**Two-wheel-drive outdoor robot chassis**

**Who needs it and why**
- Research groups, farms and inspection firms have equipment but no vehicle to carry it outdoors.
- Each unit is built to order, with the customer's own connectors and sensors. About 25 a year.

**Carrying**
- Payload 100 kg, centred on a flat platform, its centre up to 150 mm above it.
- Clear load area at least 350 x 220 mm, no higher than 400 mm above the ground.
- Mass with batteries at most 55 kg. Two people can lift it, or slings at four points.

**Driving**
- Radio control by a person walking along; at least 5 km/h.
- Fully loaded on firm ground: climbs a 1 in 10 ramp continuously and 12 degrees for up to a minute.
- Stays on the 1 in 10 ramp with the power off.
- Does not tip over sideways on a 20 degree slope.
- 24 V on board, 500 W of rated drive power. One hour of driving on firm, level ground per charge.

**Room**
- At most 900 mm long, with its wheels in any position.
- Drives straight through a clear opening of 750 mm.
- Turns round inside a circle of 1.6 m.
- At least 80 mm of ground clearance under the body.

**Safety**
- An emergency stop within reach of the person behind, by hand or foot. It works without software, and releasing it starts nothing.
- Struck at full speed with full load on dry, level ground, it stops the chassis within 1 m.
- Loss of the radio signal also stops it.

**Environment and service**
- Rain, mud and wet grass; no immersion or pressure washing.
- Charged in place, indoors, with ventilation to EN 62485-2 if the batteries can give off gas.
- Batteries are a common trade size and can be changed without removing the drives.
- Customers' connectors can be added at the front, rear and sides without cutting the body.

## Design

**1. What the slopes ask of the wheels**

I design for 42 kg of chassis and 100 kg of load: 142 x 9.81 = 1,393 N. With 3 per cent rolling resistance:
- 1 in 10 ramp: 1,393 x (0.10 + 0.03) = 181 N, continuous.
- 12 degrees: 1,393 x (0.208 + 0.029) = 330 N, for a minute.

I estimate the loaded centre of mass at 178 mm ahead of the drive axle and 385 mm above the ground.

**2. Turning inside 1.6 m**

A steered front axle with 550 mm of wheelbase and 40 degrees of lock puts the rear axle's middle on a radius of 550 / tan 40 = 655 mm. With the outer wheel that makes a circle of at least 1.94 m, so it loses. I steer by the speed difference of two rear wheels, and the front rolls on swivel casters. The farthest point is then a caster wheel swung outward, 556 + 156 = 712 mm from the turning centre: a circle of 1.42 m.

One central caster would save a fork, but the tipping line then passes 134 mm from the centre of mass, and atan(134 / 385) = 19 degrees misses the side slope. Two casters at 261 mm each side give 32 degrees, even when both are swung inward.

**3. Width: everything side by side**

From the middle outward:
- battery to 77 mm
- motor from 84 to 160
- motor plate to 163
- chain centred at 172
- wall from 187 to 190

The body is therefore 380 mm wide. The tyres make it 630 and the caster plate 674.

**4. Why there is a chain between motor and wheel**

A wheel directly on a 15:1 worm gearmotor is simplest. With 0.8 N m and 77 per cent efficiency it gives 0.8 x 15 x 0.77 = 9.2 N m, or 123 N from both wheels. The ramp needs 181 N, and the shaft would carry the wheel's bending as well.

A 17:32 chain stage fixes both. Each wheel gets 17.4 N m at 106 rpm: 232 N continuous from the pair, and 6 km/h on 300 mm tyres. The peak of 55 N m gives 733 N.

The peak pulls the chain with 55 / 0.0486 = 1.13 kN. 06B-1 breaks at about 8.9 kN.

Driving and braking swap the tight run, so a sprung idler would be pushed away. Mine is set by a snail cam from outside and then clamped. The cam starts near its highest point, so its stop screw soon moves to a second seat, 16 mm lower.

**5. Half axles**

If all the weight rests on the drive wheels, each carries 697 N, 69 mm outside the outer bearing. That is 48 N m on a 20 mm shaft: 48,100 / 785 = 61 MPa, or 184 MPa in a threefold shock. Normalised C45 yields at 305 MPa or more. In steady running, a notch factor of 2.5 at the bearing's shoulder turns 61 into 153 MPa, against a bending endurance of about 230.

The outer 6204 sits in a flange on the wall and locates the axle. The inner 2204 is self-aligning and floats in a block on the floor, because a welded tub won't hold two bores in line.

**6. One closed tub**

A bolted frame with panels has a seam to seal round every panel. I fold roof, sides, nose and tail from one 3 mm sheet of 5052-H32, and chin, floor and heel from a second, and weld them. Two cross ribs carry the bearing blocks' load from floor to walls. The large sprockets need room below the floor, so two milled pockets stand 12 mm under it.

**7. Casters beside the nose**

A 5 mm plate under the nose carries both casters. A caster swung outward touches the ground 127 mm outside the tub wall with about 252 N. Even with two bolt holes taken off the plate's width, that gives 252 x 127 / 446 = 72 MPa, against about 190. The lip folded down along the belly adds stiffness. A threefold shock makes 216 MPa, so a loaded kerb strike at full speed can bend this plate. That stays open: before release the plate must get thicker (6 mm gives 150 MPa) and the strike itself be worked out.

**8. The deck is also the lid**

It closes a 426 x 276 mm opening, through which batteries and drives go in. It stands on four studs. A bare 3 mm plate would sag about 21 mm under 1,000 N spread over 432 mm, so it would settle on the roof and crush the seal. Two bonded 20 x 20 x 2 angles along its length cut that to about 1.1 mm, at 54,000 x 20.5 / 13,300 = 83 MPa against about 170. Four knobs free it without tools.

**9. Water out, gas out, connectors in**

Seven windows in the upper body lie under screwed covers on sponge. A customer's connectors need only a new cover. Air enters by two slots behind the caster plate's lip (296 mm2) and leaves by three under the rear rain flap (318 mm2). EN 62485-2 asks for 230 each way.

**10. Batteries and wiring**

Two 12 V, 17 Ah sealed lead-acid blocks in series are a common trade size. Lithium would be lighter, but its protection circuit can cut out while the motors return braking current.

Battery leads are 6 mm2 with a 60 A fuse in the plus lead, motor leads 4 mm2. Cables between front and rear run in ties under the roof. None crosses a moving joint, and only the aerials go outside.

**11. Stopping without software**

Each motor has a spring-applied 1 N m brake: 1 x 15 x 32 / 17 = 28 N m at the wheel, or 376 N from the pair. The emergency contact is in series with the coils of contactor and brakes, so a hung processor can't hold them in.

The button sits in the rear cover, about 200 mm up, where a foot also reaches it. On the roof it would take the load's place. It is low for a hand, and a load that overhangs the tail needs a second button in series.

Stronger brakes would be dangerous in reverse. Backing down 12 degrees at 3 km/h, the chassis has the energy to lift its loaded centre of mass 35 mm, and with that centre where section 1 puts it, 16 mm tips it over locked wheels onto the person behind; at full speed it has four times that. Lifting the casters takes 1,393 x 0.978 x 178 / 385 = 630 N at the tyres. Brakes of 2 N m would give 753; mine give 376 and leave the casters down. Driven from the wheels, the gears pass only about 2 - 1 / 0.77 = 70 per cent, and their friction brakes too: at most 376 / 0.70 = 537 N, still below 630.

Full drive forward gives 733 N and does lift them, so the control board must limit reversing to 3 km/h and speeding up to 1.5 m/s2. In case that fails, a catch stands behind the tail: on each side wall a 6 mm arm with a 40 mm roller, 226 mm behind the axle and 82 mm above the ground. A foot reaches the button between the arms.

The rollers touch after 23 degrees. On a 12 degree slope, full drive has by then worked at a mean height of 0.414 m through 0.394 rad and lifted the centre of mass 0.050 m: 733 x 0.414 x 0.394 - 1,362 x 0.050 = 51 J are left in the swing. Carrying the centre over the rollers takes another 0.077 m, or 105 J; over a fixed foot that bites into the slope it would take only 40. Rollers that sink or clog in soft ground act like that foot, and the 51 J would carry the chassis over: larger rollers, or a drive limit outside the software, must be worked out before release. If the chassis still rolls backward, gear friction adds to the drive until the tyres slip, at about 0.7 x 1,362 = 953 N. Then 953 x 0.414 x 0.394 - 68 = 87 J are left, which is closer to the 105 but still below. A landing with three times the weight loads each of an arm's four screws with 1.9 kN, which is 71 MPa in the wall's holes, against about 130 even where a weld has softened the sheet. Brakes and catch are to be tested at full speed.

**Making, at 25 a year**
- Sheet parts: laser-cut and folded, without tooling. Most threads are pressed-in nuts and studs.
- Tub: TIG-welded, corners ground round, powder-coated.
- Small covers: 304 stainless, uncoated. Seals and pads: cut from foam sheet.
- Axles, sleeves, hubs and the catch's rollers: turned; axle seats ground. Bearing flanges and blocks: milled from 6061.
- Bought: gearmotors, brakes, wheels, casters, chains, bearings, encoders, electrics.

**Assembly**
1. Press in nuts and studs; weld tray, ribs, shell and pockets; coat.
2. Fit lugs, catch, caster plate and casters.
3. Pass each axle out through the wall from inside; fit flange, block and encoder.
4. Lower the gearmotors in, fit the chains, set and clamp the cams.
5. Fit power plate, electronics and connector panel; lay cables.
6. Lower the batteries in by their straps; screw the hoop down.
7. Fit wheels, covers, emergency stop, bumper, flap and deck.

**Service**
- Batteries: four knobs, four hoop screws, the terminals, lift.
- Chain: take off deck and wheel, hold the nut inside, slacken the bolt and turn the cam from outside.
- Wheel: four screws. The split rim has its own nuts, so the tyre stays inflated.

**Check against the brief**
- Payload 100 kg: axle, caster plate and deck hold by the sums above, except the plate in a kerb strike (section 7); the whole chassis is to be tested.
- Load area: met, 464 x 248 mm between the knobs.
- Platform height: met, 320 mm at its front edge; knobs 336.
- Mass: met at 42 kg and 0.6 for the catch. A sum by groups comes nearer 48, so the first unit is weighed.
- Lifting: met, four lugs for slings (if only two carry, 235 N each, or 2.5 MPa beside the eye); two people carry 24 kg each even at 48 kg.
- Radio control: receiver and outside aerials are fitted; range to be tested.
- Speed: met, 6 km/h.
- 24 V, 500 W: met, two 250 W motors.
- 1 in 10 ramp: force met, 232 N against 181; how warm the motors get in the closed tub on a continuous climb isn't shown and must be worked out.
- 12 degrees for a minute: force met, 733 N against 330; motor heating to be tested.
- Holding on the ramp: met, the brakes give 376 N against 139.
- Side slope: 32 degrees by calculation; to be tested.
- One hour per charge: about 140 W from 408 Wh; to be tested.
- Length: met, 893 mm from the casters, swung forward, to the catch's rollers.
- 750 mm opening: met, 674 when driving straight. After a change of direction the casters swing out to 834, so reverse them clear of the doorway.
- Turning circle: met, 1.42 m.
- Ground clearance: met unloaded, 88 mm under the chain pockets and 82 under the catch's rollers. Loaded tyres sink by a few millimetres, which can bring the rollers just below 80; to be measured. If it does, the catch must sit higher and its sums be redone.
- Emergency stop: reach and circuit met. That releasing it starts nothing depends on the control board waiting to be armed; to be tested. Distance 1.67 x 0.1 + 1.67² / (2 x 2.5) = 0.72 m at a friction of 0.7, which asks 142 x 2.5 = 355 N of the brakes' 376; to be tested.
- Loss of signal: the board brakes the motors, then drops brakes and contactor; to be tested.
- Rain, mud and wet grass: to be tested, for sealing and for grip.
- Charging in place: met, by a socket in the rear panel; ventilation met by area.
- Battery change: met, 154 mm of batteries lift out between motors 168 mm apart.
- Added connectors: met; at the sides the motors leave only 27 mm of depth behind the wall.

design.py (build123d, millimetres) builds the pieces and their assembly, and ends with product, the parts list, where each made piece names the folder of its shop programs. Its other words: bodies: what moves as one, the first standing still; joins: how the copies of a body hold; joints: a tree, each at 0 in the pose drawn; couples: gears, screws, belts and cables; rolls: how it runs on the floor; cables: drawn only; order: each copy with the way it comes from, and how far; show: about six seconds of the product at work; along: threaded on before the wire is fixed; carries: the load of its use; yearly: how many are made in a year; spec: the ratings, loads, sizes and flows of such a product; drives: what moves each axis; tools: tool points with their payload; tolerances: datums, sizes and fits that matter, by piece. Part 1 of 4:

FILE: design.py
"""Two-wheel-drive outdoor robot chassis: a welded aluminium tub, two chain drives and two swivel casters.

x runs from the nose to the tail, zero on the drive axle. The left side is -y. Paired sizes in y are distances from the middle.
All sizes are those of the tub standing level; STANCE sets it on its wheels.
"""
from math import asin, atan2, cos, degrees, hypot, pi, radians, sin, tan

from build123d import *


SIDES = (-1, 1)
CLEAR = {3: 3.4, 4: 4.5, 5: 5.5, 6: 6.6, 8: 9, 10: 11}
CLINCH_HOLE = {4: 5.4, 5: 6.4, 6: 8.7, 8: 10.5}
BASE = (Align.CENTER, Align.CENTER, Align.MIN)

# Tub
WALL, BEND = 3, 4  # sheet and inside radius
SEAM, HEEL_GAP = 0.2, 2.4  # root gaps of the corner welds
NOSE, TAIL, HALF = -557, 129, 190
TOP, CHIN, FLOOR = 305, 235, 102
CHIN_END = -415
FLOOR_START, FLOOR_END = CHIN_END + CHIN - FLOOR, 74
HEEL, KNEE, ROOF_END = 134, 246, 91
INNER = HALF - WALL
HEEL_RAKE = atan2(HEEL - FLOOR, TAIL - FLOOR_END)
ROOF_LINE = [(TAIL, HEEL), (TAIL, KNEE), (ROOF_END, TOP), (NOSE, TOP), (NOSE, CHIN)]
BELLY_LINE = [(NOSE + WALL, CHIN), (CHIN_END, CHIN), (FLOOR_START, FLOOR), (FLOOR_END, FLOOR), (TAIL - HEEL_GAP, HEEL - HEEL_GAP * tan(HEEL_RAKE))]
TAIL_RAKE = atan2(TOP - KNEE, TAIL - ROOF_END)
SETBACK = (BEND + WALL) * tan(TAIL_RAKE / 2)
TAIL_START = (ROOF_END + SETBACK * cos(TAIL_RAKE), TOP - SETBACK * sin(TAIL_RAKE))
CORNERS = {f"{hand} {end} seam": (x, reach, s) for end, x, reach in (("nose", NOSE + BEND + WALL, -HALF), ("tail", ROOF_END - SETBACK, HALF)) for hand, s in zip(("Left", "Right"), SIDES)}
POCKET_L, POCKET_W, POCKET_H, POCKET_EDGE = 134, 38, 12, 1
POCKET_ROOM_L, POCKET_ROOM_W, POCKET_ROOM_H, POCKET_R = 100, 28, 9, 4.5
BREATHERS = [(65, 165), (65, -97), (110, 96), (110, -165)]  # down the belly slope, across
BREATHER_D, VENT_D, VENT_T = 4.5, 14, 0.4
DRAIN_X, DRAIN_D, POCKET_DRAIN_Z = 3, 3, -7
# Air for the batteries, 230 mm2 each way by EN 62485-2: in behind the outrigger's lip, out at the top of the tail cover under the flap
INLETS, INLET_L, OUTLETS, OUTLET_L, AIR_SLOT_W = [(30, -125), (30, 125)], 50, [(-50, 17), (0, 17), (50, 17)], 36, 3
RIB_X, RIB_H, RIB_WAIST, RIB_NOTCH = (-57, 60), 45, (86, 26), (20, 25)  # waist and notch: width, height
WEAR_STRIP, WEAR_STRIP_X = (60, 16, 1), -80  # under the chain's slack run

# Deck
DECK_X, DECK_L, DECK_W, DECK_T, DECK_EAR = -175, 464, 314, 3, 19
DECK_STUDS = [(i * 216, j * 144) for i in SIDES for j in SIDES]
OPENING_L, OPENING_W, OPENING_R = 426, 276, 25
DECK_FOAM, DECK_FOAM_W, DECK_FOAM_EAR, DECK_GAP, DECK_SPACER_D = 4, 8, 15, 2.5, 14
ANGLE_LEG, ANGLE_T, ANGLE_PLAY, RAIL_L, CROSSBAR_L = 20, 2, 5, 392, 222  # stock angle 20 x 20 x 2 under the deck
DECK_Z = TOP + DECK_GAP
KNOB_D, KNOB_FLATS, KNOB_FLANK, KNOB_H, KNOB_EDGE = 40, 37, 32, 16, 0.8
KNOB_HOLE, KNOB_HOLE_R, KNOB_HOLE_DEPTH, KNOB_RECESS, KNOB_RECESS_DEPTH = 4, 13.5, 8, 9, 2
DECK_STUD_M, RING_STUD_M, POWER_STUD_M = 6, 5, 4

# Covers: outline, screws, and the window that each one hides
COVER_T = 1.5
GASKET_T, GASKET_GAP = 1.5, 1  # closed-cell sponge, soft enough for thin covers to squeeze between their screws
COVER_H, COVER_ROW = 53, 20.5


def grid(us, vs):
    return [(u, v) for u in us for v in vs]


NOSE_COVER = dict(size=(288, 116), r=15, m=5, screws=grid((-120, 0, 120), (-49, 49)) + grid((-137, 137), (0,)), window=(250, 78))
END_COVER = dict(size=(300, COVER_H), r=3, m=4, screws=grid((-144, 0, 144), (-COVER_ROW, COVER_ROW)), window=(268, 26))
SIDE_COVER = dict(size=(COVER_H, 84), r=3, m=4, screws=grid((-COVER_ROW, COVER_ROW), (-36, 36)), window=(30, 58))
TAIL_COVER = dict(size=(190, COVER_H), r=3, m=4, screws=grid((-89, 89), (-COVER_ROW, COVER_ROW)), window=(160, 39))
PANEL = dict(size=(85, COVER_H), r=4, m=4, screws=grid((-36, 0, 36), (-COVER_ROW, COVER_ROW)), window=(68, 28))
HATCH = dict(size=(290, 162), r=10, m=5, screws=grid((-120, 0, 120), (-70, 70)), window=(264, 118))
WINDOW_R = 4
PANEL_T, HATCH_T, HATCH_PLAY, HATCH_X = 3, 2, 0.5, -155
SWITCH_AT, SWITCH_HOLE = (-17, -4), 12.2
LAMP_AT, LAMP_HOLE = (-15, 10.5), 5
SOCKET_AT, SOCKET_HOLE, SOCKET_SCREWS = (17, 0), 24, [(-9.5, 12), (9.5, -12)]  # D-size panel cut-out

# Emergency stop in the rear cover, clear of the flap and of the load; pressed, it lies within the tyres
STOP_AT, STOP_M, STOP_BEZEL_D, STOP_BEZEL_H, STOP_STEM_D = (72, 0), 16, 24, 7, 18
STOP_HOLE, STOP_NOTCH_W, STOP_NOTCH_TO = 16.3, 1.8, 9.8  # IEC 60947-5-1 cut-out D16; the notch holds the button while it is twisted free
STOP_HEAD_D, STOP_H, STOP_STROKE, STOP_COLLAR_D, STOP_COLLAR_T = 40, 20, 4, 50, 2
STOP_THREAD_L, STOP_DEPTH, STOP_TAB_L, STOP_TAB = 11, 21, 7, 4


def on_tail(y, up=35.5):
    """A place on the upper tail slope, so far up from the knee."""
    return Plane((TAIL - up * cos(TAIL_RAKE), y, KNEE + up * sin(TAIL_RAKE)), x_dir=(0, 1, 0), z_dir=(sin(TAIL_RAKE), 0, cos(TAIL_RAKE)))


def side(s, x, y, z, turn=0):
    """A place on the left (-1) or right (1) whose z points outward, turned up from the tail."""
    return Plane((x, s * y, z), x_dir=(cos(radians(turn)), 0, sin(radians(turn))), z_dir=(0, s, 0))


def level(x, y, z, up=1):
    return Plane((x, y, z), x_dir=(1, 0, 0), z_dir=(0, 0, up))


def across(x, z, way):
    return Plane((x, 0, z), x_dir=(0, 1, 0), z_dir=way)


NOSE_FACE = across(-474, TOP, (0, 0, 1))
FRONT_FACE = across(NOSE, (TOP + CHIN) / 2, (-1, 0, 0))
REAR_FACE = across(TAIL, 200, (1, 0, 0))
SIDE_FACES = [side(s, -262, HALF, 254) for s in SIDES]
TAIL_FACE, PANEL_FACE = on_tail(-55), on_tail(107)
HATCH_FACE = across(HATCH_X, FLOOR + WALL, (0, 0, -1))
SLOPE = Plane((CHIN_END, 0, CHIN), x_dir=(1, 0, -1), z_dir=(1, 0, 1)).offset(WALL)
COVERS = [(NOSE_FACE, NOSE_COVER), (FRONT_FACE, END_COVER), (REAR_FACE, END_COVER), *((f, SIDE_COVER) for f in SIDE_FACES), (TAIL_FACE, TAIL_COVER), (PANEL_FACE, PANEL)]

# Flap, bumper and lifting lugs
STRIP_FACE = across(71, TOP, (0, 0, 1))
STRIP_L, STRIP_W, STRIP_T, STRIP_SINK = 308, 14, 4, 9
STRIP_SCREWS = [(49 * k, 0) for k in range(-3, 4)]
FLAP_L, FLAP_W, FLAP_T, FLAP_R, FLAP_GAP = 306, 73, 3, 10, 2.7
AERIAL_X, AERIAL_HOLE, AERIAL_D, AERIAL_PCD, GROMMET_H = 60.5, 5, 1.2, 2.2, 6
BUMPER_FACE = across(TAIL, 149, (1, 0, 0))
BUMPER_L, BUMPER_W, BUMPER_T, BUMPER_R, BUMPER_EDGE = 310, 20, 10, 4, 1.5
BUMPER_SCREWS, BUMPER_BORE, BUMPER_BORE_DEPTH = [(71 * k, 0) for k in range(-2, 3)], 9, 4
LUG_L, LUG_H, LUG_T, LUG_EYE, LUG_RIM, LUG_NOSE_R, LUG_HEEL_R, LUG_EDGE = 84, 55, 5, 22, 20.5, 17, 7, 0.8
LUG_SCREWS = [(45.5, -1), (28, -26), (51.5, -26)]  # from the eye
LUG_Z, LUG_EYES = 286, [(-568.5, 1), (124, -1)]  # x of the eye, and the way to the screws

# Catch behind the tail: on each side wall an arm with a roller, which keeps the chassis from going over backward
CATCH, CATCH_BOLTS, CATCH_T, CATCH_EAR = (226, 107), grid((74, 112), (146, 226)), 6, 12  # x and z of the roller and of the screws
CATCH_ROLLER_D, CATCH_ROLLER_W, CATCH_PLAY = 40, 16, 0.25
CATCH_BUSH_D, CATCH_BUSH_BORE, CATCH_COLLAR_D, CATCH_COLLAR_T = 14, 8.4, 22, 2
CATCH_BUSH_L = CATCH_COLLAR_T + CATCH_ROLLER_W + 2 * CATCH_PLAY

# Outrigger and casters
SWIVEL_X, SWIVEL_Y = -491, 261
CASTER_HOLES = grid((-40, 40), (-52.5, 52.5))  # standard caster pattern 105 x 80
RIG_T, RIG_BEND, RIG_ANGLE = 5, 7, 45
RIG_FRONT, RIG_FOLD, RIG_LIP, RIG_R = -555, -426, 56, 12
RIG_HALF, RIG_FOLD_HALF, RIG_LIP_HALF, RIG_CORNER = 337, 322, 263, 12
DOUBLER_L, DOUBLER_W = 112, 260
CASTER_TOP = CHIN - RIG_T
CASTER_R, CASTER_W = 100, 50
TRAIL = 56
CASTER_H = 240  # overall height of a standard 200 mm plate caster
CASTER_DROP = CASTER_H - CASTER_R
CASTER_PLATE_T, FORK_T, FORK_HALF, CASTER_HUB = 3.5, 3, 36, 28
CASTER_SPACER_D, CASTER_SPACER_BORE = 16, 12.2

# Drive wheels
AXLE_Z, WHEEL_Y, WHEEL_TURN = 150, 265, 19
TYRE_R, TYRE_BLOCKS = 150, 48
RIM_R, RIM_FLANGE_R, RIM_HALF, RIM_T, RIM_DISC_T = 50.8, 61, 34, 2, 4  # 4 inch split rim
WHEEL_PCD, VALVE_R, VALVE_ANGLE, VALVE_HOLE = 60, 39.5, 225, 24
VALVE_TIP, VALVE_ROOM = 34, 18  # room for the pump's chuck
RIM_STUD_M, RIM_STUD_R, RIM_STUD_L = 8, 38, 14  # the rim's own fastening, on its inner side

# On its casters the tub stands about one degree nose up, turned about the drive axle
CASTER_SINK = AXLE_Z - CASTER_TOP + CASTER_DROP
WHEELBASE = hypot(TRAIL - SWIVEL_X, CASTER_SINK)
NOSE_UP = degrees(asin(CASTER_SINK / WHEELBASE) - asin((AXLE_Z - CASTER_R) / WHEELBASE))
STANCE = Pos(0, 0, AXLE_Z) * Rot(0, NOSE_UP, 0) * Pos(0, 0, -AXLE_Z)

# Half axle, from the collar's outer face
B6204, B2204, B6001 = (20, 47, 14), (20, 47, 18), (12, 28, 8)
AXLE_D, AXLE_SLIP, COLLAR_D, COLLAR_L, COLLAR_Y = 20, 19.98, 26, 14.5, HALF - 1
JOURNAL_D, BEARING_SEAT, BLOCK_BORE = 20.01, 46.98, 47.02  # bearing seats: k6 on the shaft, N7 in the flange, G7 in the block
SPROCKET_BORE, SPROCKET_SLIP, SPROCKET_L, SPACER_L, SLEEVE_L = 22, 21.98, 24, 16.5, 44
SPROCKET_STEP = 0.5 - COLLAR_L - SPROCKET_L
BLOCK_Y = COLLAR_Y - COLLAR_L - SPROCKET_L - SPACER_L - B2204[2] / 2
CLIP_Z, CLIP_GROOVE, CLIP_D = BLOCK_Y - B2204[2] / 2 - COLLAR_Y - 0.1, 1.3, 19  # DIN 471 groove for 20
AXLE_STEP, AXLE_IN, AXLE_OUT, STUB_D = -77, -115, 96, 10
AXLE_TAP, AXLE_DRILL = 22, 26
KEY_W, KEY_SEAT, KEY_RISE, KEY_GRIP = 6, 3.5, 2.8, 0.02  # DIN 6885 for shafts of 17 to 22, P9
KEY_TOP = AXLE_D / 2 + KEY_RISE
KEYS = {"sprocket": (-COLLAR_L - SPROCKET_L / 2, 18, SPROCKET_BORE), "hub": (77, 28, AXLE_D)}  # middle, length, shaft
HUB_Y = COLLAR_Y + B6204[2] + SLEEVE_L
HUB_D, HUB_FLANGE_D, HUB_FLANGE_T, HUB_PILOT_D, HUB_PILOT_H, HUB_RECESS = 40, 78, 12, 39.9, 1.8, 30
HUB_L = WHEEL_Y + RIM_HALF - RIM_T - HUB_Y
HUB_SEAT = COLLAR_Y + AXLE_OUT + 1 - HUB_Y
END_WASHER_D, END_WASHER_T = 28, 3
FLANGE_R, FLANGE_EAR, FLANGE_BOLT, FLANGE_T = 33, 12, 38, 15
FLANGE_HOLE, FLANGE_PILOT_D, FLANGE_PILOT_H, FLANGE_THROAT = 54.2, 53.7, 3.5, 41
SEAL, SEAL_PILOT_D, SEAL_PILOT_H, SEAL_THROAT = (26, 37, 7), 46.9, 1.8, 33
BLOCK_T, BLOCK_FOOT, BLOCK_HEEL, BLOCK_HEAD, BLOCK_UP, BLOCK_R = 20, 100, 30, 60, 35, 3
SHIM_T = 1
BLOCK_DOWN = AXLE_Z - FLOOR - WALL - SHIM_T
BLOCK_BOLT, BLOCK_BOLT_HOLE, BLOCK_SCREW = 38, 10, 22
BLOCK_TAPS = [(-BLOCK_DOWN, BLOCK_BOLT, 8, 6.8, 19, 23), (BLOCK_UP, BLOCK_SCREW, 5, 4.2, 12, 15)]  # face, from the middle, thread, core, depths of both
LEAD = 0.5  # lead-in chamfer of bores and shaft ends

# Chain drive, ISO 606 06B-1
PITCH, LINKS, ROLLER_D, TOOTH_W, CHAIN_PLATE = 9.525, 60, 6.35, 5.3, 8.2
AXLE_TEETH, MOTOR_TEETH, IDLER_TEETH, WORM_RATIO = 32, 17, 21, 15
CHAIN_Y = COLLAR_Y - COLLAR_L - TOOTH_W / 2
OUTPUT, IDLER = (-162, 187), (-83, 223.4)
IDLER_W, IDLER_BORE, IDLER_FOOT_D = 18.3, 16, 52  # the sleeve's foot shuts the wall's slot from inside where a hole of the cam stands over it
IDLER_UP, IDLER_DOWN = 7, 16  # travel in the slot: 2 mm of slack to join the chain, 9.5 mm (1.7 per cent) of wear
IDLER_FOOT = INNER - CHAIN_Y - IDLER_W / 2
PINION_HUB_D, PINION_L, PINION_KEY, SHAFT_D = 36, 25, 20, 15
PINION_Y, SPROCKET_Y = CHAIN_Y - TOOTH_W / 2, CHAIN_Y + TOOTH_W / 2  # the toothed faces; the pinion's hub points outward, through the wall

# Snail cam of the chain tensioner
CAM_T, CAM_LOW, CAM_HIGH, CAM_FROM, CAM_SWEEP = 5, 29, 50, 50, 330
CAM_HOLES = [(31, 165, 16), (27.5, 119, 16), (25, 226, 7)]  # radius, angle, diameter
CAM_PIN_ANGLE, CAM_PIN_D = 98, 8.5

MOTOR_BOLTS = [(-225, 245), (-225, 131), (OUTPUT[0], 131)]
MOTOR_Y, GEARBOX_HALF, GEARBOX_D, GEARBOX_PCD, GEARBOX_PILOT, WORM_UP = 122, 35, 84, 65, 50, 31
MOTOR_D, MOTOR_L, MOTOR_START, ARMATURE_D, ARMATURE_L = 76, 126, 46, 52, 70
BRAKE_D, BRAKE_L, BRAKE_PCD, BRAKE_SHAFT, BRAKE_FLAT, BRAKE_HUB_L = 56, 30, 46, 8, 3, 12
MOTOR_PLATE_T, MOTOR_PLATE_EAR, MOTOR_PLATE_HEAD, MOTOR_NOTCH, MOTOR_PLATE_SINK = 6, 12, 44, 16, 13.5
MOTOR_PLATE_Y = MOTOR_Y + GEARBOX_HALF
STANDOFF_D, STANDOFF_L = 22, INNER - MOTOR_PLATE_Y - MOTOR_PLATE_T
RING_D, RING_T, RING_PCD, RING_HOLE = 72, 10, 57, 42
LID_T, LID_DISH_D, LID_DISH = 2, 38, 0.6

# Encoders, batteries and electrics
ENCODER_Y, ENCODER_D, ENCODER_H, ENCODER_EARS, ENCODER_HUB, ENCODER_SHAFT, ENCODER_END = 101, 38, 20, 24, 18, 14, 26.5
TETHER_T, TETHER_W, TETHER_H = 0.3, 20, 3
ENCODER_SET = Plane((ENCODER_HUB / 2, 0, ENCODER_END - 3), z_dir=(1, 0, 0))
BRACKET_W, BRACKET_UP, BRACKET_TOE, BRACKET_HOLE, BRACKET_BOLTS = 60, 22, 68, 14, grid((-13, 13), (78,))
BATTERY = (181, 77, 167)  # 12 V 17 Ah block
POST, POST_H = (79, -27), 163
STRAP_W, STRAP_T, STRAP_Y, STRAP_SLACK = 20, 1, -3, 3
PAD_T, HOOP_PAD_T, PAD_GAP = 4, 8, 5.5
BATTERY_Z = FLOOR + 2 * WALL + PAD_T
SIDE_PAD, SIDE_PAD_T, SIDE_PAD_GAP, SIDE_PAD_Z = (56, 16), 3, 2, 16
TRAY_ROOM, TRAY_TAB_Y = BATTERY[0] / 2 + SIDE_PAD_GAP, BATTERY[1] + SIDE_PAD_GAP
TRAY_HALF, TRAY_FLANGE, TRAY_H, TRAY_LIP = 158, 80, 35, 121
TRAY_WINDOW, TRAY_WINDOW_END, TRAY_TAB, TRAY_TAB_H = 110, 132, 60, 25
HOOP_W, HOOP_TAB_H, HOOP_SCREWS = 60, 28, grid((-111, 111), (-18, 18))
HOOP_Z = FLOOR + WALL + TRAY_H
HOOP_H = BATTERY_Z + BATTERY[2] + PAD_GAP + WALL - HOOP_Z
POWER_FROM, POWER_TO, POWER_W, POWER_T = 28, 158, 158, 5  # down the belly slope
POWER_STUDS = grid((65,), (-6, 6)) + grid((110,), (-72, 72))
CONTROLLER_AT, CONTROLLER_SCREWS = (122, 0), grid((-26, 26), (-36, 36))
CONTACTOR_AT, FUSE_AT, EARS = (48, -44), (48, 44), grid((0,), (-27, 27))
DIODE_AT, DIODE_EARS = (87, -58), grid((-15.5, 15.5), (0,))
PRECHARGE_AT, PRECHARGE_EARS = (134, DIODE_AT[1]), grid((-18, 18), (0,))
SHELF_FROM, SHELF_TO, SHELF_W, SHELF_Z = -32, 82, 268, AXLE_Z + BLOCK_UP
BOARD_AT, BOARD_SIZE, BOARD_T, BOARD_R, BOARD_UP = (6, -52), (76, 100), 1.6, 3, 10
BOARD_SCREWS, BOARD_HOLE, SPACER_HOLE = grid((-31, 29), (-45, 45)), 3.2, 4.2
BOARD_PLUGS = {"contactor": (-31, 30), "serial": (-31, 4), "right encoder": (-31, -12), "left encoder": (-31, -29),
               "supply": (14, 43), "lamp": (31, 14), "receiver": (31, -2), "I2C": (31, -20), "left motor": (-14, -44), "right motor": (4, -44)}
TIE_X, TIE_Y, TIE_Z, DUCK_Z = (-70, -200), 152, TOP - WALL - 6.5, 277  # cable ties under the roof; the height of the cables in them, and under the deck's rails
FUSE_BLOCK_AT, RECEIVER_AT, FOOT_T = (12, 70), (66, 64), 3.5


def polar(r, angle, about=(0, 0)):
    return about[0] + r * cos(radians(angle)), about[1] + r * sin(radians(angle))


def shifted(points, by):
    return [(u + by[0], v + by[1]) for u, v in points]


def tangents(circles):
    """Heading and length of each straight of a band round circles (centre, radius); a negative radius lies outside the band."""
    runs = []
    for (a, ra), (b, rb) in zip(circles, circles[1:] + circles[:1]):
        span = hypot(b[0] - a[0], b[1] - a[1])
        lean = asin((rb - ra) / span)
        runs.append((degrees(atan2(b[1] - a[1], b[0] - a[0]) - lean), span * cos(lean)))
    return runs


def pitch_radius(teeth):
    return PITCH / 2 / sin(pi / teeth)


def chain_run():
    """Centres of the chain's rollers, and the angle of a roller on the axle sprocket, the idler and the pinion."""
    wheels = [((0, AXLE_Z), AXLE_TEETH, 1), (IDLER, IDLER_TEETH, -1), (OUTPUT, MOTOR_TEETH, 1)]
    circles = [(centre, way * pitch_radius(teeth)) for centre, teeth, way in wheels]
    runs = tangents(circles)
    rollers, turns = [], []
    link = (WHEEL_TURN + 90 - runs[-1][0]) * AXLE_TEETH / 360 % 1
    for k, ((centre, teeth, way), (_, r)) in enumerate(zip(wheels, circles)):
        onto, (off, length) = runs[k - 1][0], runs[k]
        wrap = (off - onto) * way % 360 * teeth / 360
        turns.append(onto - 90 * way + way * link * 360 / teeth)
        while link < wrap + length / PITCH:
            on_wheel = polar(r, onto - 90 + way * min(link, wrap) * 360 / teeth, centre)
            rollers.append(polar(max(link - wrap, 0) * PITCH, off, on_wheel))
            link += 1
        link -= wrap + length / PITCH
    return rollers[:LINKS], turns


def cam_radius(angle):
    return CAM_LOW + (CAM_HIGH - CAM_LOW) * ((CAM_FROM - angle) % 360) / CAM_SWEEP


ROLLERS, (_, IDLER_TURN, PINION_TURN) = chain_run()
CAM_RISE = degrees(atan2((CAM_HIGH - CAM_LOW) / radians(CAM_SWEEP), cam_radius(CAM_PIN_ANGLE)))
CAM_PIN = polar(CAM_PIN_D / 2, CAM_PIN_ANGLE + CAM_RISE, polar(cam_radius(CAM_PIN_ANGLE), CAM_PIN_ANGLE, IDLER))
CAM_PIN_SEATS = [CAM_PIN, (CAM_PIN[0], CAM_PIN[1] - IDLER_DOWN)]  # the pin moves to the lower one when the cam has run out
RING_STUDS = [polar(RING_PCD / 2, a) for a in (0, 120, 240)]
GEARBOX_SCREWS = [polar(GEARBOX_PCD / 2, a) for a in (45, 135, 225, 315)]
WHEEL_BOLTS = [polar(WHEEL_PCD / 2, a) for a in (0, 90, 180, 270)]
HUB_SCALLOPS = [polar(VALVE_R, VALVE_ANGLE + a) for a in (0, 90, 180, 270)]
RIM_STUDS = [polar(RIM_STUD_R, VALVE_ANGLE + a) for a in (90, 180, 270)]
BRAKE_SCREWS = [polar(BRAKE_PCD / 2, a) for a in (0, 120, 240)]
AERIALS = [polar(AERIAL_PCD / 2, a) for a in (-30, 210, 90)]
POWER_SCREWS = shifted(CONTROLLER_SCREWS, CONTROLLER_AT) + shifted(EARS, CONTACTOR_AT) + shifted(EARS, FUSE_AT) + shifted(DIODE_EARS, DIODE_AT) + shifted(PRECHARGE_EARS, PRECHARGE_AT)
FLANGE_BOLTS = grid((-FLANGE_BOLT, FLANGE_BOLT), (0,))
KNOB_HOLES = [polar(KNOB_HOLE_R, a) for a in (0, 90, 180, 270)]
LUG_BOLTS = [(x + way * u, LUG_Z + v) for x, way in LUG_EYES for u, v in LUG_SCREWS]
SHELF_SCREWS = grid((-BLOCK_SCREW, BLOCK_SCREW), (-BLOCK_Y, BLOCK_Y))
BLOCK_BOLTS = grid((-BLOCK_BOLT, BLOCK_BOLT), (-BLOCK_Y, BLOCK_Y))
ENCODER_BOLTS = [(x, s * y) for s in SIDES for x, y in BRACKET_BOLTS]


# ---------------------------------------------------------------- sketches and features that pieces share

def band(circles):
    """The face inside a taut band round circles, taken anticlockwise."""
    runs = tangents(circles)
    with BuildSketch() as face:
        with BuildLine():
            for k, (centre, r) in enumerate(circles):
                onto, (off, length) = runs[k - 1][0], runs[k]
                wrap = (off - onto) % 360 if r > 0 else -((onto - off) % 360)
                ThreePointArc(*(polar(r, onto - 90 + wrap * f, centre) for f in (0, 0.5, 1)))
                Line(polar(r, off - 90, centre), polar(length, off, polar(r, off - 90, centre)))
        make_face()
    return face.sketch


def rounded(corners):
    """A polygon through corners (u, v, radius)."""
    with BuildSketch() as face:
        Polygon(*(c[:2] for c in corners), align=None)
        for u, v, r in corners:
            if r:
                fillet(face.vertices().sort_by_distance((u, v, 0))[0], r)
    return face.sketch


def folded(line, t, r):
    """The section of a bent sheet, t thick, that lies left of the line; r is the inside radius."""
    heads = [atan2(b[1] - a[1], b[0] - a[0]) for a, b in zip(line, line[1:])]
    near, far = [], []
    for point, onto, off in zip(line, heads[:1] + heads, heads + heads[-1:]):
        turn = (off - onto + pi) % (2 * pi) - pi
        radii = (0, 0) if abs(turn) < 1e-6 else (r + t, r) if turn > 0 else (r, r + t)
        near.append((*point, radii[0]))
        far.append((*polar(t / cos(turn / 2), degrees(onto + turn / 2) + 90, point), radii[1]))
    return rounded(near + far[::-1])


def turned(profile):
    """A round piece from its half section, as (diameter, z)."""
    with BuildPart() as part:
        with BuildSketch(Plane.XZ):
            Polygon(*((d / 2, z) for d, z in profile), align=None)
        revolve(axis=Axis.Z)
    return part.part


def bush(outside, bore, length, edge=0.3):
    """Half section of a plain sleeve with broken edges."""
    return [(bore + 2 * edge, 0), (outside - 2 * edge, 0), (outside, edge), (outside, length - edge), (outside - 2 * edge, length),
            (bore + 2 * edge, length), (bore, length - edge), (bore, edge)]


def pierced(outline, t, *holes):
    """A flat plate from its outline, with holes (diameter, places)."""
    with BuildPart() as plate:
        extrude(outline, amount=t, dir=(0, 0, 1))
        for d, places in holes:
            with Locations(*places):
                Hole(d / 2)
    return plate.part


def oblong(length, width, r, at=(0, 0)):
    with BuildSketch() as face:
        with Locations(at):
            RectangleRounded(length, width, r)
    return face.sketch


def cutouts(plane, *holes, window=None):
    """What is cut out of a tub wall whose outside is the plane: holes (diameter, places) and a window."""
    with BuildPart() as cut:
        with BuildSketch(plane):
            for d, places in holes:
                with Locations(*places):
                    Circle(d / 2)
            if window:
                RectangleRounded(*window, WINDOW_R)
        extrude(amount=-WALL)
    return cut.part


def under(plane, cover):
    return cutouts(plane, (CLINCH_HOLE[cover["m"]], cover["screws"]), window=cover["window"])


# ---------------------------------------------------------------- tub

def side_wall():
    """Ends one thickness short of nose and tail, which leaves open corners for the welds."""
    outer, rear = BEND + WALL, TAIL - WALL
    return rounded([(NOSE + WALL, TOP - outer, 0), (NOSE + WALL, CHIN, 0), (CHIN_END, CHIN, BEND), (FLOOR_START, FLOOR, outer), (FLOOR_END, FLOOR, outer),
                    (rear, HEEL - WALL * tan(HEEL_RAKE), 0), (rear, KNEE - WALL * tan(pi / 4 - TAIL_RAKE / 2), BEND),
                    (ROOF_END + outer / tan(TAIL_RAKE) - WALL / sin(TAIL_RAKE), TOP - outer, 0)])


END_FLANGES = [[*ROOF_LINE[:2], TAIL_START], [(NOSE, TOP - BEND - WALL), (NOSE, CHIN)]]


def make_tub_shell():
    """Roof with both side walls, the nose face and the tail folded down from it."""
    outer = BEND + WALL
    with BuildPart() as shell:
        extrude(Plane.XZ * folded(ROOF_LINE, WALL, BEND), amount=HALF - outer, both=True)
        for flange in END_FLANGES:
            extrude(Plane.XZ * folded(flange, WALL, BEND), amount=INNER - SEAM, both=True)
        arch = [(HALF, TOP - outer - 1), (HALF, TOP), (-HALF, TOP), (-HALF, TOP - outer - 1)]
        extrude(Plane.YZ.offset(NOSE + outer) * folded(arch, WALL, BEND), amount=ROOF_END - SETBACK - NOSE - outer, dir=(1, 0, 0))
        for s in SIDES:
            extrude(Plane.XZ.offset(s * INNER) * side_wall(), amount=WALL, dir=(0, -s, 0))
        extrude(level(DECK_X, 0, TOP) * oblong(OPENING_L, OPENING_W, OPENING_R), amount=-WALL, mode=Mode.SUBTRACT)
        add(cutouts(level(DECK_X, 0, TOP), (DECK_STUD_M, DECK_STUDS)), mode=Mode.SUBTRACT)
        add(cutouts(level(AERIAL_X, 0, TOP), (AERIAL_HOLE, [(0, 0)])), mode=Mode.SUBTRACT)
        add(cutouts(STRIP_FACE, (CLINCH_HOLE[4], STRIP_SCREWS)), mode=Mode.SUBTRACT)
        add(cutouts(BUMPER_FACE, (CLINCH_HOLE[4], BUMPER_SCREWS)), mode=Mode.SUBTRACT)
        for plane, cover in COVERS:
            add(under(plane, cover), mode=Mode.SUBTRACT)
        for y in (HALF, -INNER):
            add(cutouts(Plane.XZ.offset(y), (FLANGE_HOLE, [(0, AXLE_Z)]), (CLINCH_HOLE[8], shifted(FLANGE_BOLTS, (0, AXLE_Z))), (CLEAR[8], MOTOR_BOLTS), (RING_HOLE, [OUTPUT]),
                        (RING_STUD_M, shifted(RING_STUDS, OUTPUT)), (CLINCH_HOLE[5], CAM_PIN_SEATS), (CLINCH_HOLE[6], LUG_BOLTS + CATCH_BOLTS)), mode=Mode.SUBTRACT)
            with BuildSketch(Plane.XZ.offset(y)):
                with Locations((IDLER[0], IDLER[1] + (IDLER_UP - IDLER_DOWN) / 2)):
                    SlotCenterToCenter(IDLER_UP + IDLER_DOWN, CLEAR[8], rotation=90)
            extrude(amount=-WALL, mode=Mode.SUBTRACT)
    return shell.part


def make_corner_seam(corner):
    """The TIG weld that closes an upright corner of the shell and the relief above it, ground round."""
    x, reach, s = corner
    outer = BEND + WALL
    outline = rounded([(TAIL, HEEL, 0), (TAIL, KNEE, outer), (ROOF_END, TOP, outer), (NOSE, TOP, outer), (NOSE, CHIN, 0), (CHIN_END, CHIN, 0), (FLOOR_END, HEEL, 0)])
    shoulder = rounded([(s * (HALF - outer), FLOOR, 0), (s * HALF, FLOOR, 0), (s * HALF, TOP, outer), (0, TOP, 0), (0, FLOOR, 0)])
    with BuildPart() as seam:
        extrude(Plane.XZ.offset(-s * HALF) * outline, amount=outer, dir=(0, -s, 0))
        face = seam.faces().sort_by(Axis.Y)[0 if s < 0 else -1]
        fillet([edge for edge in face.edges() if edge.center().Z > CHIN + 1 or edge.center().X > TAIL - 1], WALL)
        extrude(Plane.YZ.offset(x) * shoulder, amount=reach, dir=(1, 0, 0), mode=Mode.INTERSECT)
        extrude(Plane.XZ * side_wall(), amount=HALF, both=True, mode=Mode.SUBTRACT)
        for flange in END_FLANGES:
            extrude(Plane.XZ * folded(flange, WALL, BEND), amount=INNER - SEAM, both=True, mode=Mode.SUBTRACT)
    return seam.part


def make_tub_belly():
    """Chin, belly slope, floor and heel: one strip, welded in between the walls."""
    underside = Plane.XY.offset(FLOOR + WALL)
    with BuildPart() as belly:
        extrude(Plane.XZ * folded(BELLY_LINE, WALL, BEND), amount=INNER - SEAM, both=True)
        add(cutouts(level(SWIVEL_X, 0, CHIN + WALL), (CLEAR[10], CASTER_HOLES)), mode=Mode.SUBTRACT)
        add(cutouts(SLOPE, (POWER_STUD_M, POWER_STUDS), (BREATHER_D, BREATHERS)), mode=Mode.SUBTRACT)
        with BuildSketch(SLOPE):
            with Locations(*INLETS):
                SlotOverall(INLET_L, AIR_SLOT_W, rotation=90)
        extrude(amount=-WALL, mode=Mode.SUBTRACT)
        add(cutouts(underside, (BLOCK_BOLT_HOLE, BLOCK_BOLTS), (CLEAR[5], ENCODER_BOLTS), (DRAIN_D, [(DRAIN_X, 0)])), mode=Mode.SUBTRACT)
        extrude(HATCH_FACE * oblong(*(v + 2 * HATCH_PLAY for v in HATCH["size"]), HATCH["r"] + HATCH_PLAY), amount=WALL, mode=Mode.SUBTRACT)
        for s in SIDES:
            extrude(underside * oblong(POCKET_ROOM_L, 2 * POCKET_ROOM_W, POCKET_R, (0, s * INNER)), amount=-WALL, mode=Mode.SUBTRACT)
    return belly.part


def make_cross_rib():
    """Spaces the walls and carries the floor under the bearing blocks to them; the chains pass its notches, the battery tray its waist."""
    (waist, waist_h), (wide, high) = RIB_WAIST, RIB_NOTCH
    half = [(INNER, 0, 0), (INNER, RIB_H, 0), (waist / 2 + RIB_H - waist_h, RIB_H, 5), (waist / 2, waist_h, 10)]
    with BuildPart() as rib:
        add(pierced(rounded(half + [(-u, v, r) for u, v, r in half[::-1]]), WALL))
        for s in SIDES:
            extrude(oblong(wide, 2 * high, WINDOW_R, (s * CHAIN_Y, 0)), amount=WALL, mode=Mode.SUBTRACT)
    return rib.part


def pocket_outline():
    return oblong(POCKET_L, POCKET_W, 2)


def pocket_room():
    return oblong(POCKET_ROOM_L, POCKET_ROOM_W, POCKET_R, (0, (POCKET_W - POCKET_ROOM_W) / 2 - WALL))


POCKET_DRAIN = Plane((0, -POCKET_W / 2, POCKET_DRAIN_Z), z_dir=(0, -1, 0))


def make_chain_pocket():
    """Blister under the floor in which the axle sprocket runs."""
    with BuildPart() as pocket:
        extrude(pocket_outline(), amount=-POCKET_H)
        chamfer(pocket.edges().group_by(Axis.Z)[0], POCKET_EDGE)
        extrude(pocket_room(), amount=-POCKET_ROOM_H, mode=Mode.SUBTRACT)
        with Locations(POCKET_DRAIN):
            Hole(DRAIN_D / 2, POCKET_W / 2)
    return pocket.part


def make_battery_tray():
    """Backs the floor hatch and fences the batteries in."""
    flat, out = TRAY_ROOM - BEND, TRAY_ROOM + WALL
    tab_root, tab_out = TRAY_TAB_Y - BEND, TRAY_TAB_Y + WALL
    with BuildPart() as tray:
        extrude(oblong(2 * flat, 2 * TRAY_HALF, 5), amount=WALL)
        for s in SIDES:
            extrude(oblong(TRAY_WINDOW, TRAY_WINDOW_END - tab_root, WINDOW_R, (0, s * (TRAY_WINDOW_END + tab_root) / 2)), amount=WALL, mode=Mode.SUBTRACT)
        ends = [(-TRAY_LIP, TRAY_H - WALL), (-out, TRAY_H - WALL), (-out, 0), (out, 0), (out, TRAY_H - WALL), (TRAY_LIP, TRAY_H - WALL)]
        extrude(Plane.XZ * folded(ends, WALL, BEND), amount=TRAY_FLANGE / 2, both=True)
        extrude(Plane.YZ * folded([(-tab_out, TRAY_TAB_H), (-tab_out, 0), (tab_out, 0), (tab_out, TRAY_TAB_H)], WALL, BEND), amount=TRAY_TAB / 2, both=True)
        add(cutouts(across(0, WALL, (0, 0, 1)), (CLINCH_HOLE[5], HATCH["screws"])), mode=Mode.SUBTRACT)
        add(cutouts(Plane.XY.offset(TRAY_H), (CLINCH_HOLE[5], HOOP_SCREWS)), mode=Mode.SUBTRACT)
    return tray.part


# ---------------------------------------------------------------- deck, covers and fittings

def deck_outline():
    stud_x, stud_y = DECK_STUDS[-1]
    with BuildSketch() as face:
        Rectangle(DECK_L, 2 * stud_y)
        Rectangle(2 * stud_x, DECK_W)
        with Locations(*DECK_STUDS):
            Circle(DECK_EAR)
    return face.sketch


def make_deck():
    return pierced(deck_outline(), DECK_T, (7, DECK_STUDS))


def make_deck_gasket():
    """A narrow band of soft sponge along the deck's edge, with a ring round each stud."""
    with BuildSketch() as face:
        add(deck_outline())
        Rectangle(DECK_L - 2 * DECK_FOAM_W, DECK_W - 2 * DECK_FOAM_W, mode=Mode.SUBTRACT)
        with Locations(*DECK_STUDS):
            Circle(DECK_FOAM_EAR)
    return pierced(face.sketch, DECK_FOAM, (DECK_SPACER_D + 0.5, DECK_STUDS))


def deck_angle(length):
    """Bonded under the deck, it keeps the edge straight against the gasket: 1 mm of squeeze is left midway between the knobs."""
    with BuildPart() as angle:
        with BuildSketch():
            Polygon((0, 0), (ANGLE_LEG, 0), (ANGLE_LEG, ANGLE_T), (ANGLE_T, ANGLE_T), (ANGLE_T, ANGLE_LEG), (0, ANGLE_LEG), align=None)
        extrude(amount=length / 2, both=True)
    return angle.part


def make_deck_rail():
    return deck_angle(RAIL_L)


def make_deck_crossbar():
    return deck_angle(CROSSBAR_L)


def make_deck_spacer():
    """The knob clamps the deck on it, which sets the squeeze of the foam."""
    with BuildSketch() as face:
        Circle(DECK_SPACER_D / 2)
    return pierced(face.sketch, DECK_GAP, (CLEAR[DECK_STUD_M], [(0, 0)]))


def knob_outline():
    with BuildSketch() as face:
        Circle(KNOB_D / 2)
        for angle in (45, 135, 225, 315):
            with Locations(polar(KNOB_FLATS / 2 - KNOB_FLANK, angle)):
                Circle(KNOB_FLANK, mode=Mode.INTERSECT)
    return face.sketch


def make_deck_knob():
    """Hand nut and buffer; a pin spanner fits its four holes."""
    with BuildPart() as knob:
        extrude(knob_outline(), amount=KNOB_H)
        chamfer(knob.edges().group_by(Axis.Z)[-1], KNOB_EDGE)
        with Locations((0, 0, KNOB_H)):
            CounterBoreHole(DECK_STUD_M / 2, KNOB_RECESS / 2, KNOB_RECESS_DEPTH)
            with Locations(*KNOB_HOLES):
                Hole(KNOB_HOLE / 2, KNOB_HOLE_DEPTH)
    return knob.part


def cover_plate(cover, t):
    return pierced(oblong(*cover["size"], cover["r"]), t, (CLEAR[cover["m"]], cover["screws"]))


def cover_gasket(cover):
    with BuildPart() as gasket:
        add(cover_plate(cover, GASKET_T))
        extrude(oblong(*cover["window"], WINDOW_R), amount=GASKET_T, mode=Mode.SUBTRACT)
    return gasket.part


def make_nose_cover():
    return cover_plate(NOSE_COVER, COVER_T)


def make_end_cover():
    return cover_plate(END_COVER, COVER_T)


def make_stop_cover():
    """The rear end cover, which carries the emergency stop."""
    with BuildPart() as cover:
        add(make_end_cover())
        with BuildSketch():
            with Locations(STOP_AT):
                Circle(STOP_HOLE / 2)
                Rectangle(STOP_NOTCH_TO, STOP_NOTCH_W, align=(Align.MIN, Align.CENTER))
        extrude(amount=COVER_T, mode=Mode.SUBTRACT)
    return cover.part


def make_side_cover():
    return cover_plate(SIDE_COVER, COVER_T)


def make_tail_cover():
    with BuildPart() as cover:
        add(cover_plate(TAIL_COVER, COVER_T))
        with BuildSketch():
            with Locations(*OUTLETS):
                SlotOverall(OUTLET_L, AIR_SLOT_W)
        extrude(amount=COVER_T, mode=Mode.SUBTRACT)
    return cover.part


def make_floor_hatch():
    return cover_plate(HATCH, HATCH_T)


def make_connector_panel():
    return pierced(oblong(*PANEL["size"], PANEL["r"]), PANEL_T, (CLEAR[4], PANEL["screws"]), (SWITCH_HOLE, [SWITCH_AT]), (LAMP_HOLE, [LAMP_AT]),
                   (SOCKET_HOLE, [SOCKET_AT]), (3, shifted(SOCKET_SCREWS, SOCKET_AT)))


def make_nose_gasket():
    return cover_gasket(NOSE_COVER)


def make_end_gasket():
    return cover_gasket(END_COVER)


def make_side_gasket():
    return cover_gasket(SIDE_COVER)


def make_tail_gasket():
    return cover_gasket(TAIL_COVER)


def make_panel_gasket():
    return cover_gasket(PANEL)


def make_hatch_gasket():
    return cover_gasket(HATCH)


def make_rain_flap():
    front, back = STRIP_W / 2, STRIP_W / 2 - FLAP_W
    outline = rounded([(-FLAP_L / 2, back, FLAP_R), (FLAP_L / 2, back, FLAP_R), (FLAP_L / 2, front, 2), (-FLAP_L / 2, front, 2)])
    return pierced(outline, FLAP_T, (CLEAR[4], STRIP_SCREWS))


def make_flap_strip():
    with BuildPart() as strip:
        extrude(oblong(STRIP_L, STRIP_W, 3), amount=STRIP_T)
        with Locations(*((u, v, STRIP_T) for u, v in STRIP_SCREWS)):
            CounterSinkHole(CLEAR[4] / 2, STRIP_SINK / 2, counter_sink_angle=90)
    return strip.part


def bumper_outline():
    return oblong(BUMPER_L, BUMPER_W, BUMPER_R)


def make_bumper():
    with BuildPart() as bumper:
        extrude(bumper_outline(), amount=BUMPER_T)
        chamfer(bumper.edges().group_by(Axis.Z)[-1], BUMPER_EDGE)
        with Locations(*((u, v, BUMPER_T) for u, v in BUMPER_SCREWS)):
            CounterBoreHole(CLEAR[4] / 2, BUMPER_BORE / 2, BUMPER_BORE_DEPTH)
    return bumper.part


def lug_outline():
    heel, foot = LUG_L - LUG_RIM, LUG_RIM - LUG_H
    return rounded([(-LUG_RIM, foot, LUG_NOSE_R), (heel, foot, LUG_HEEL_R), (heel, LUG_RIM, LUG_HEEL_R), (-LUG_RIM, LUG_RIM, LUG_NOSE_R)])


def lug_blank():
    return pierced(lug_outline(), LUG_T, (LUG_EYE, [(0, 0)]), (CLEAR[6], LUG_SCREWS))


def make_lifting_lug():
    with BuildPart() as lug:
        add(pierced(lug_outline(), LUG_T, (LUG_EYE, [(0, 0)])))
        chamfer(lug.edges().group_by(Axis.Z)[0] + lug.edges().group_by(Axis.Z)[-1], LUG_EDGE)
        with Locations(*LUG_SCREWS):
            Hole(CLEAR[6] / 2)
    return lug.part


def make_catch_arm():
    """Origin on the roller's axis."""
    screws = shifted(CATCH_BOLTS, (-CATCH[0], -CATCH[1]))
    lower, upper, _, rear = screws
    outline = band([((0, 0), CATCH_EAR), (rear, CATCH_EAR), (upper, CATCH_EAR), (lower, CATCH_EAR)])
    return pierced(outline, CATCH_T, (CLEAR[8], [(0, 0)]), (CLEAR[6], screws))


def make_catch_roller():
    return turned(bush(CATCH_ROLLER_D, CATCH_BUSH_D + 0.2, CATCH_ROLLER_W, 1))


def make_catch_bush():
    """Clamped against the arm; its collar keeps the roller on."""
    return turned([(CATCH_BUSH_BORE, 0), (CATCH_COLLAR_D, 0), (CATCH_COLLAR_D, CATCH_COLLAR_T), (CATCH_BUSH_D, CATCH_COLLAR_T),
                   (CATCH_BUSH_D, CATCH_BUSH_L), (CATCH_BUSH_BORE, CATCH_BUSH_L)])


def make_outrigger():
    """Cross plate for the casters, its top at z = 0; the lip follows the belly."""
    front, fold, outer = RIG_FRONT - SWIVEL_X, RIG_FOLD - SWIVEL_X, RIG_BEND + RIG_T
    half = [(front, -RIG_HALF, RIG_R), (fold - RIG_CORNER, -RIG_HALF, RIG_R), (fold, -RIG_FOLD_HALF, 0)]
    lip = Plane((fold + outer * sin(radians(RIG_ANGLE)), 0, outer * (cos(radians(RIG_ANGLE)) - 1)), x_dir=(cos(radians(RIG_ANGLE)), 0, -sin(radians(RIG_ANGLE))),
                z_dir=(sin(radians(RIG_ANGLE)), 0, cos(radians(RIG_ANGLE))))
    with BuildPart() as rig:
        extrude(rounded(half + [(x, -y, r) for x, y, r in half[::-1]]), amount=-RIG_T)
        with Locations(*(p for y in (-SWIVEL_Y, 0, SWIVEL_Y) for p in shifted(CASTER_HOLES, (0, y)))):
            Hole(CLEAR[10] / 2)
        with BuildSketch(Plane.YZ.offset(fold)):
            Rectangle(2 * RIG_FOLD_HALF, RIG_T, align=(Align.CENTER, Align.MAX))
        revolve(axis=Axis((fold, 0, -outer), (0, 1, 0)), revolution_arc=RIG_ANGLE)
        extrude(lip * rounded([(0, -RIG_FOLD_HALF, 0), (RIG_LIP, -RIG_LIP_HALF, 3), (RIG_LIP, RIG_LIP_HALF, 3), (0, RIG_FOLD_HALF, 0)]), amount=-RIG_T)
    return rig.part


def make_nose_doubler():
    return pierced(oblong(DOUBLER_L, DOUBLER_W, 10), RIG_T, (CLEAR[10], CASTER_HOLES))


# ---------------------------------------------------------------- axle, bearings and hub

AXLE_PROFILE = [(0, AXLE_IN), (STUB_D - 2 * LEAD, AXLE_IN), (STUB_D, AXLE_IN + LEAD), (STUB_D, AXLE_STEP), (JOURNAL_D - 2 * LEAD, AXLE_STEP), (JOURNAL_D, AXLE_STEP + LEAD),
                (JOURNAL_D, SPROCKET_STEP), (SPROCKET_SLIP - 2 * LEAD, SPROCKET_STEP), (SPROCKET_SLIP, SPROCKET_STEP + LEAD),
                (SPROCKET_SLIP, -COLLAR_L), (COLLAR_D, -COLLAR_L), (COLLAR_D, 0), (JOURNAL_D, 0), (JOURNAL_D, B6204[2]), (AXLE_SLIP, B6204[2] + 1),
                (AXLE_SLIP, AXLE_OUT - LEAD), (AXLE_SLIP - 2 * LEAD, AXLE_OUT), (0, AXLE_OUT)]
HUB_PROFILE = [(AXLE_D + 2 * LEAD, 0), (HUB_D - 2 * LEAD, 0), (HUB_D, LEAD), (HUB_D, HUB_L - HUB_FLANGE_T - 3), (HUB_D + 6, HUB_L - HUB_FLANGE_T),
               (HUB_FLANGE_D - 2 * LEAD, HUB_L - HUB_FLANGE_T), (HUB_FLANGE_D, HUB_L - HUB_FLANGE_T + LEAD), (HUB_FLANGE_D, HUB_L - LEAD), (HUB_FLANGE_D - 2 * LEAD, HUB_L),
               (HUB_PILOT_D, HUB_L), (HUB_PILOT_D, HUB_L + HUB_PILOT_H - LEAD), (HUB_PILOT_D - 2 * LEAD, HUB_L + HUB_PILOT_H),
               (HUB_RECESS, HUB_L + HUB_PILOT_H), (HUB_RECESS, HUB_SEAT), (AXLE_D, HUB_SEAT), (AXLE_D, LEAD)]
IDLER_JOURNAL, IDLER_END, IDLER_HOLE = IDLER_BORE - 0.03, IDLER_FOOT + IDLER_W - 0.5, 8.5
IDLER_PROFILE = [(IDLER_HOLE, 0), (IDLER_FOOT_D, 0), (IDLER_FOOT_D, IDLER_FOOT - 2), (IDLER_BORE + 6, IDLER_FOOT), (IDLER_JOURNAL, IDLER_FOOT),
                 (IDLER_JOURNAL, IDLER_END - LEAD), (IDLER_JOURNAL - 2 * LEAD, IDLER_END), (IDLER_HOLE, IDLER_END)]
SLEEVE_PROFILE = bush(COLLAR_D, AXLE_D + 0.05, SLEEVE_L, LEAD)
SPACER_PROFILE = bush(COLLAR_D, AXLE_D + 0.05, SPACER_L, LEAD)
STANDOFF_PROFILE = bush(STANDOFF_D, 8, STANDOFF_L)

CASTER_SPACER_PROFILE = bush(CASTER_SPACER_D, CASTER_SPACER_BORE, FORK_HALF - FORK_T - CASTER_HUB)
CASTER_TUBE_PROFILE = bush(CASTER_SPACER_D, CASTER_SPACER_BORE, 2 * (CASTER_HUB - B6001[2]))


def keyway(key):
    middle, length, shaft = KEYS[key]
    with BuildSketch(Plane.YZ.offset(shaft / 2 - KEY_SEAT)) as floor:
        with Locations((0, middle)):
            SlotOverall(length, KEY_W - KEY_GRIP, rotation=90)
    return floor.sketch


def make_half_axle():
    with BuildPart() as axle:
        add(turned(AXLE_PROFILE))
        add(turned([(CLIP_D, CLIP_Z - CLIP_GROOVE), (COLLAR_D, CLIP_Z - CLIP_GROOVE), (COLLAR_D, CLIP_Z), (CLIP_D, CLIP_Z)]), mode=Mode.SUBTRACT)
        for key in KEYS:
            extrude(keyway(key), amount=KEY_W, mode=Mode.SUBTRACT)
        with Locations((0, 0, AXLE_OUT)):
            Hole(4, AXLE_TAP)
            Hole(3.4, AXLE_DRILL)
    return axle.part


def make_wheel_hub():
    """The four scallops of its flange clear the valve, the pump's chuck and the rim's nuts, whichever way the wheel goes on."""
    with BuildPart() as hub:
        add(turned(HUB_PROFILE))
        with Locations(*HUB_SCALLOPS):
            Hole(VALVE_HOLE / 2)
        Box(KEY_TOP, KEY_W, HUB_SEAT, align=(Align.MIN, Align.CENTER, Align.MIN), mode=Mode.SUBTRACT)
        with Locations(*WHEEL_BOLTS):
            Hole(4)
    return hub.part


def make_seal_sleeve():
    return turned(SLEEVE_PROFILE)


def make_axle_spacer():
    return turned(SPACER_PROFILE)


def make_end_washer():
    with BuildSketch() as face:
        Circle(END_WASHER_D / 2)
    return pierced(face.sketch, END_WASHER_T, (8.4, [(0, 0)]))


def flange_outline():
    return band([((FLANGE_BOLT, 0), FLANGE_EAR), ((0, 0), FLANGE_R), ((-FLANGE_BOLT, 0), FLANGE_EAR), ((0, 0), FLANGE_R)])


def seat_flange(t, pilot_d, pilot_h, seat_d, seat_depth, throat):
    """Two-bolt flange with a pilot below and a stepped bore that opens upward."""
    with BuildPart() as flange:
        add(pierced(flange_outline(), t, (CLEAR[8], FLANGE_BOLTS)))
        add(turned([(0, -pilot_h), (pilot_d - 2 * LEAD, -pilot_h), (pilot_d, LEAD - pilot_h), (pilot_d, 0), (0, 0)]))
        add(turned([(0, -pilot_h), (throat, -pilot_h), (throat, t - seat_depth), (seat_d, t - seat_depth), (seat_d, t - LEAD), (seat_d + 2 * LEAD, t), (0, t)]), mode=Mode.SUBTRACT)
    return flange.part


FLANGE_SIZES = (FLANGE_T, FLANGE_PILOT_D, FLANGE_PILOT_H, BEARING_SEAT, HALF + FLANGE_T - COLLAR_Y, FLANGE_THROAT)
SEAL_COVER_SIZES = (SEAL[2], SEAL_PILOT_D, SEAL_PILOT_H, SEAL[1], SEAL[2], SEAL_THROAT)


def make_bearing_flange():
    return seat_flange(*FLANGE_SIZES)


def make_seal_cover():
    return seat_flange(*SEAL_COVER_SIZES)


def block_outline():
    half = [(BLOCK_FOOT / 2, -BLOCK_DOWN, BLOCK_R), (BLOCK_FOOT / 2, BLOCK_HEEL - BLOCK_DOWN, BLOCK_R), (BLOCK_HEAD / 2, BLOCK_UP, BLOCK_R)]
    return rounded(half + [(-u, v, r) for u, v, r in half[::-1]])


def make_block_shim():
    """Lies under block and encoder bracket; its thickness is picked by a gauge in the wall's bore before the axle goes in."""
    outer = BLOCK_Y + BLOCK_T / 2
    outline = oblong(BLOCK_FOOT, outer - BRACKET_TOE, BLOCK_R, (0, (outer + BRACKET_TOE) / 2))
    return pierced(outline, SHIM_T, (BLOCK_BOLT_HOLE, [bolt for bolt in BLOCK_BOLTS if bolt[1] > 0]), (CLEAR[5], BRACKET_BOLTS))


def make_bearing_block():
    """Slides by hand over the self-aligning bearing, which floats in it, and is bolted down where the axle puts it. Its head carries the electronics plate."""
    with BuildPart() as block:
        add(pierced(block_outline(), BLOCK_T, (BLOCK_BORE, [(0, 0)])))
        chamfer(block.edges().filter_by(GeomType.CIRCLE).group_by(SortBy.RADIUS)[-1], LEAD)
        for y, x, m, core, tapped, drilled in BLOCK_TAPS:
            with Locations(*(Plane((s * x, y, BLOCK_T / 2), z_dir=(0, y, 0)) for s in SIDES)):
                Hole(m / 2, tapped)
                Hole(core / 2, drilled)
    return block.part
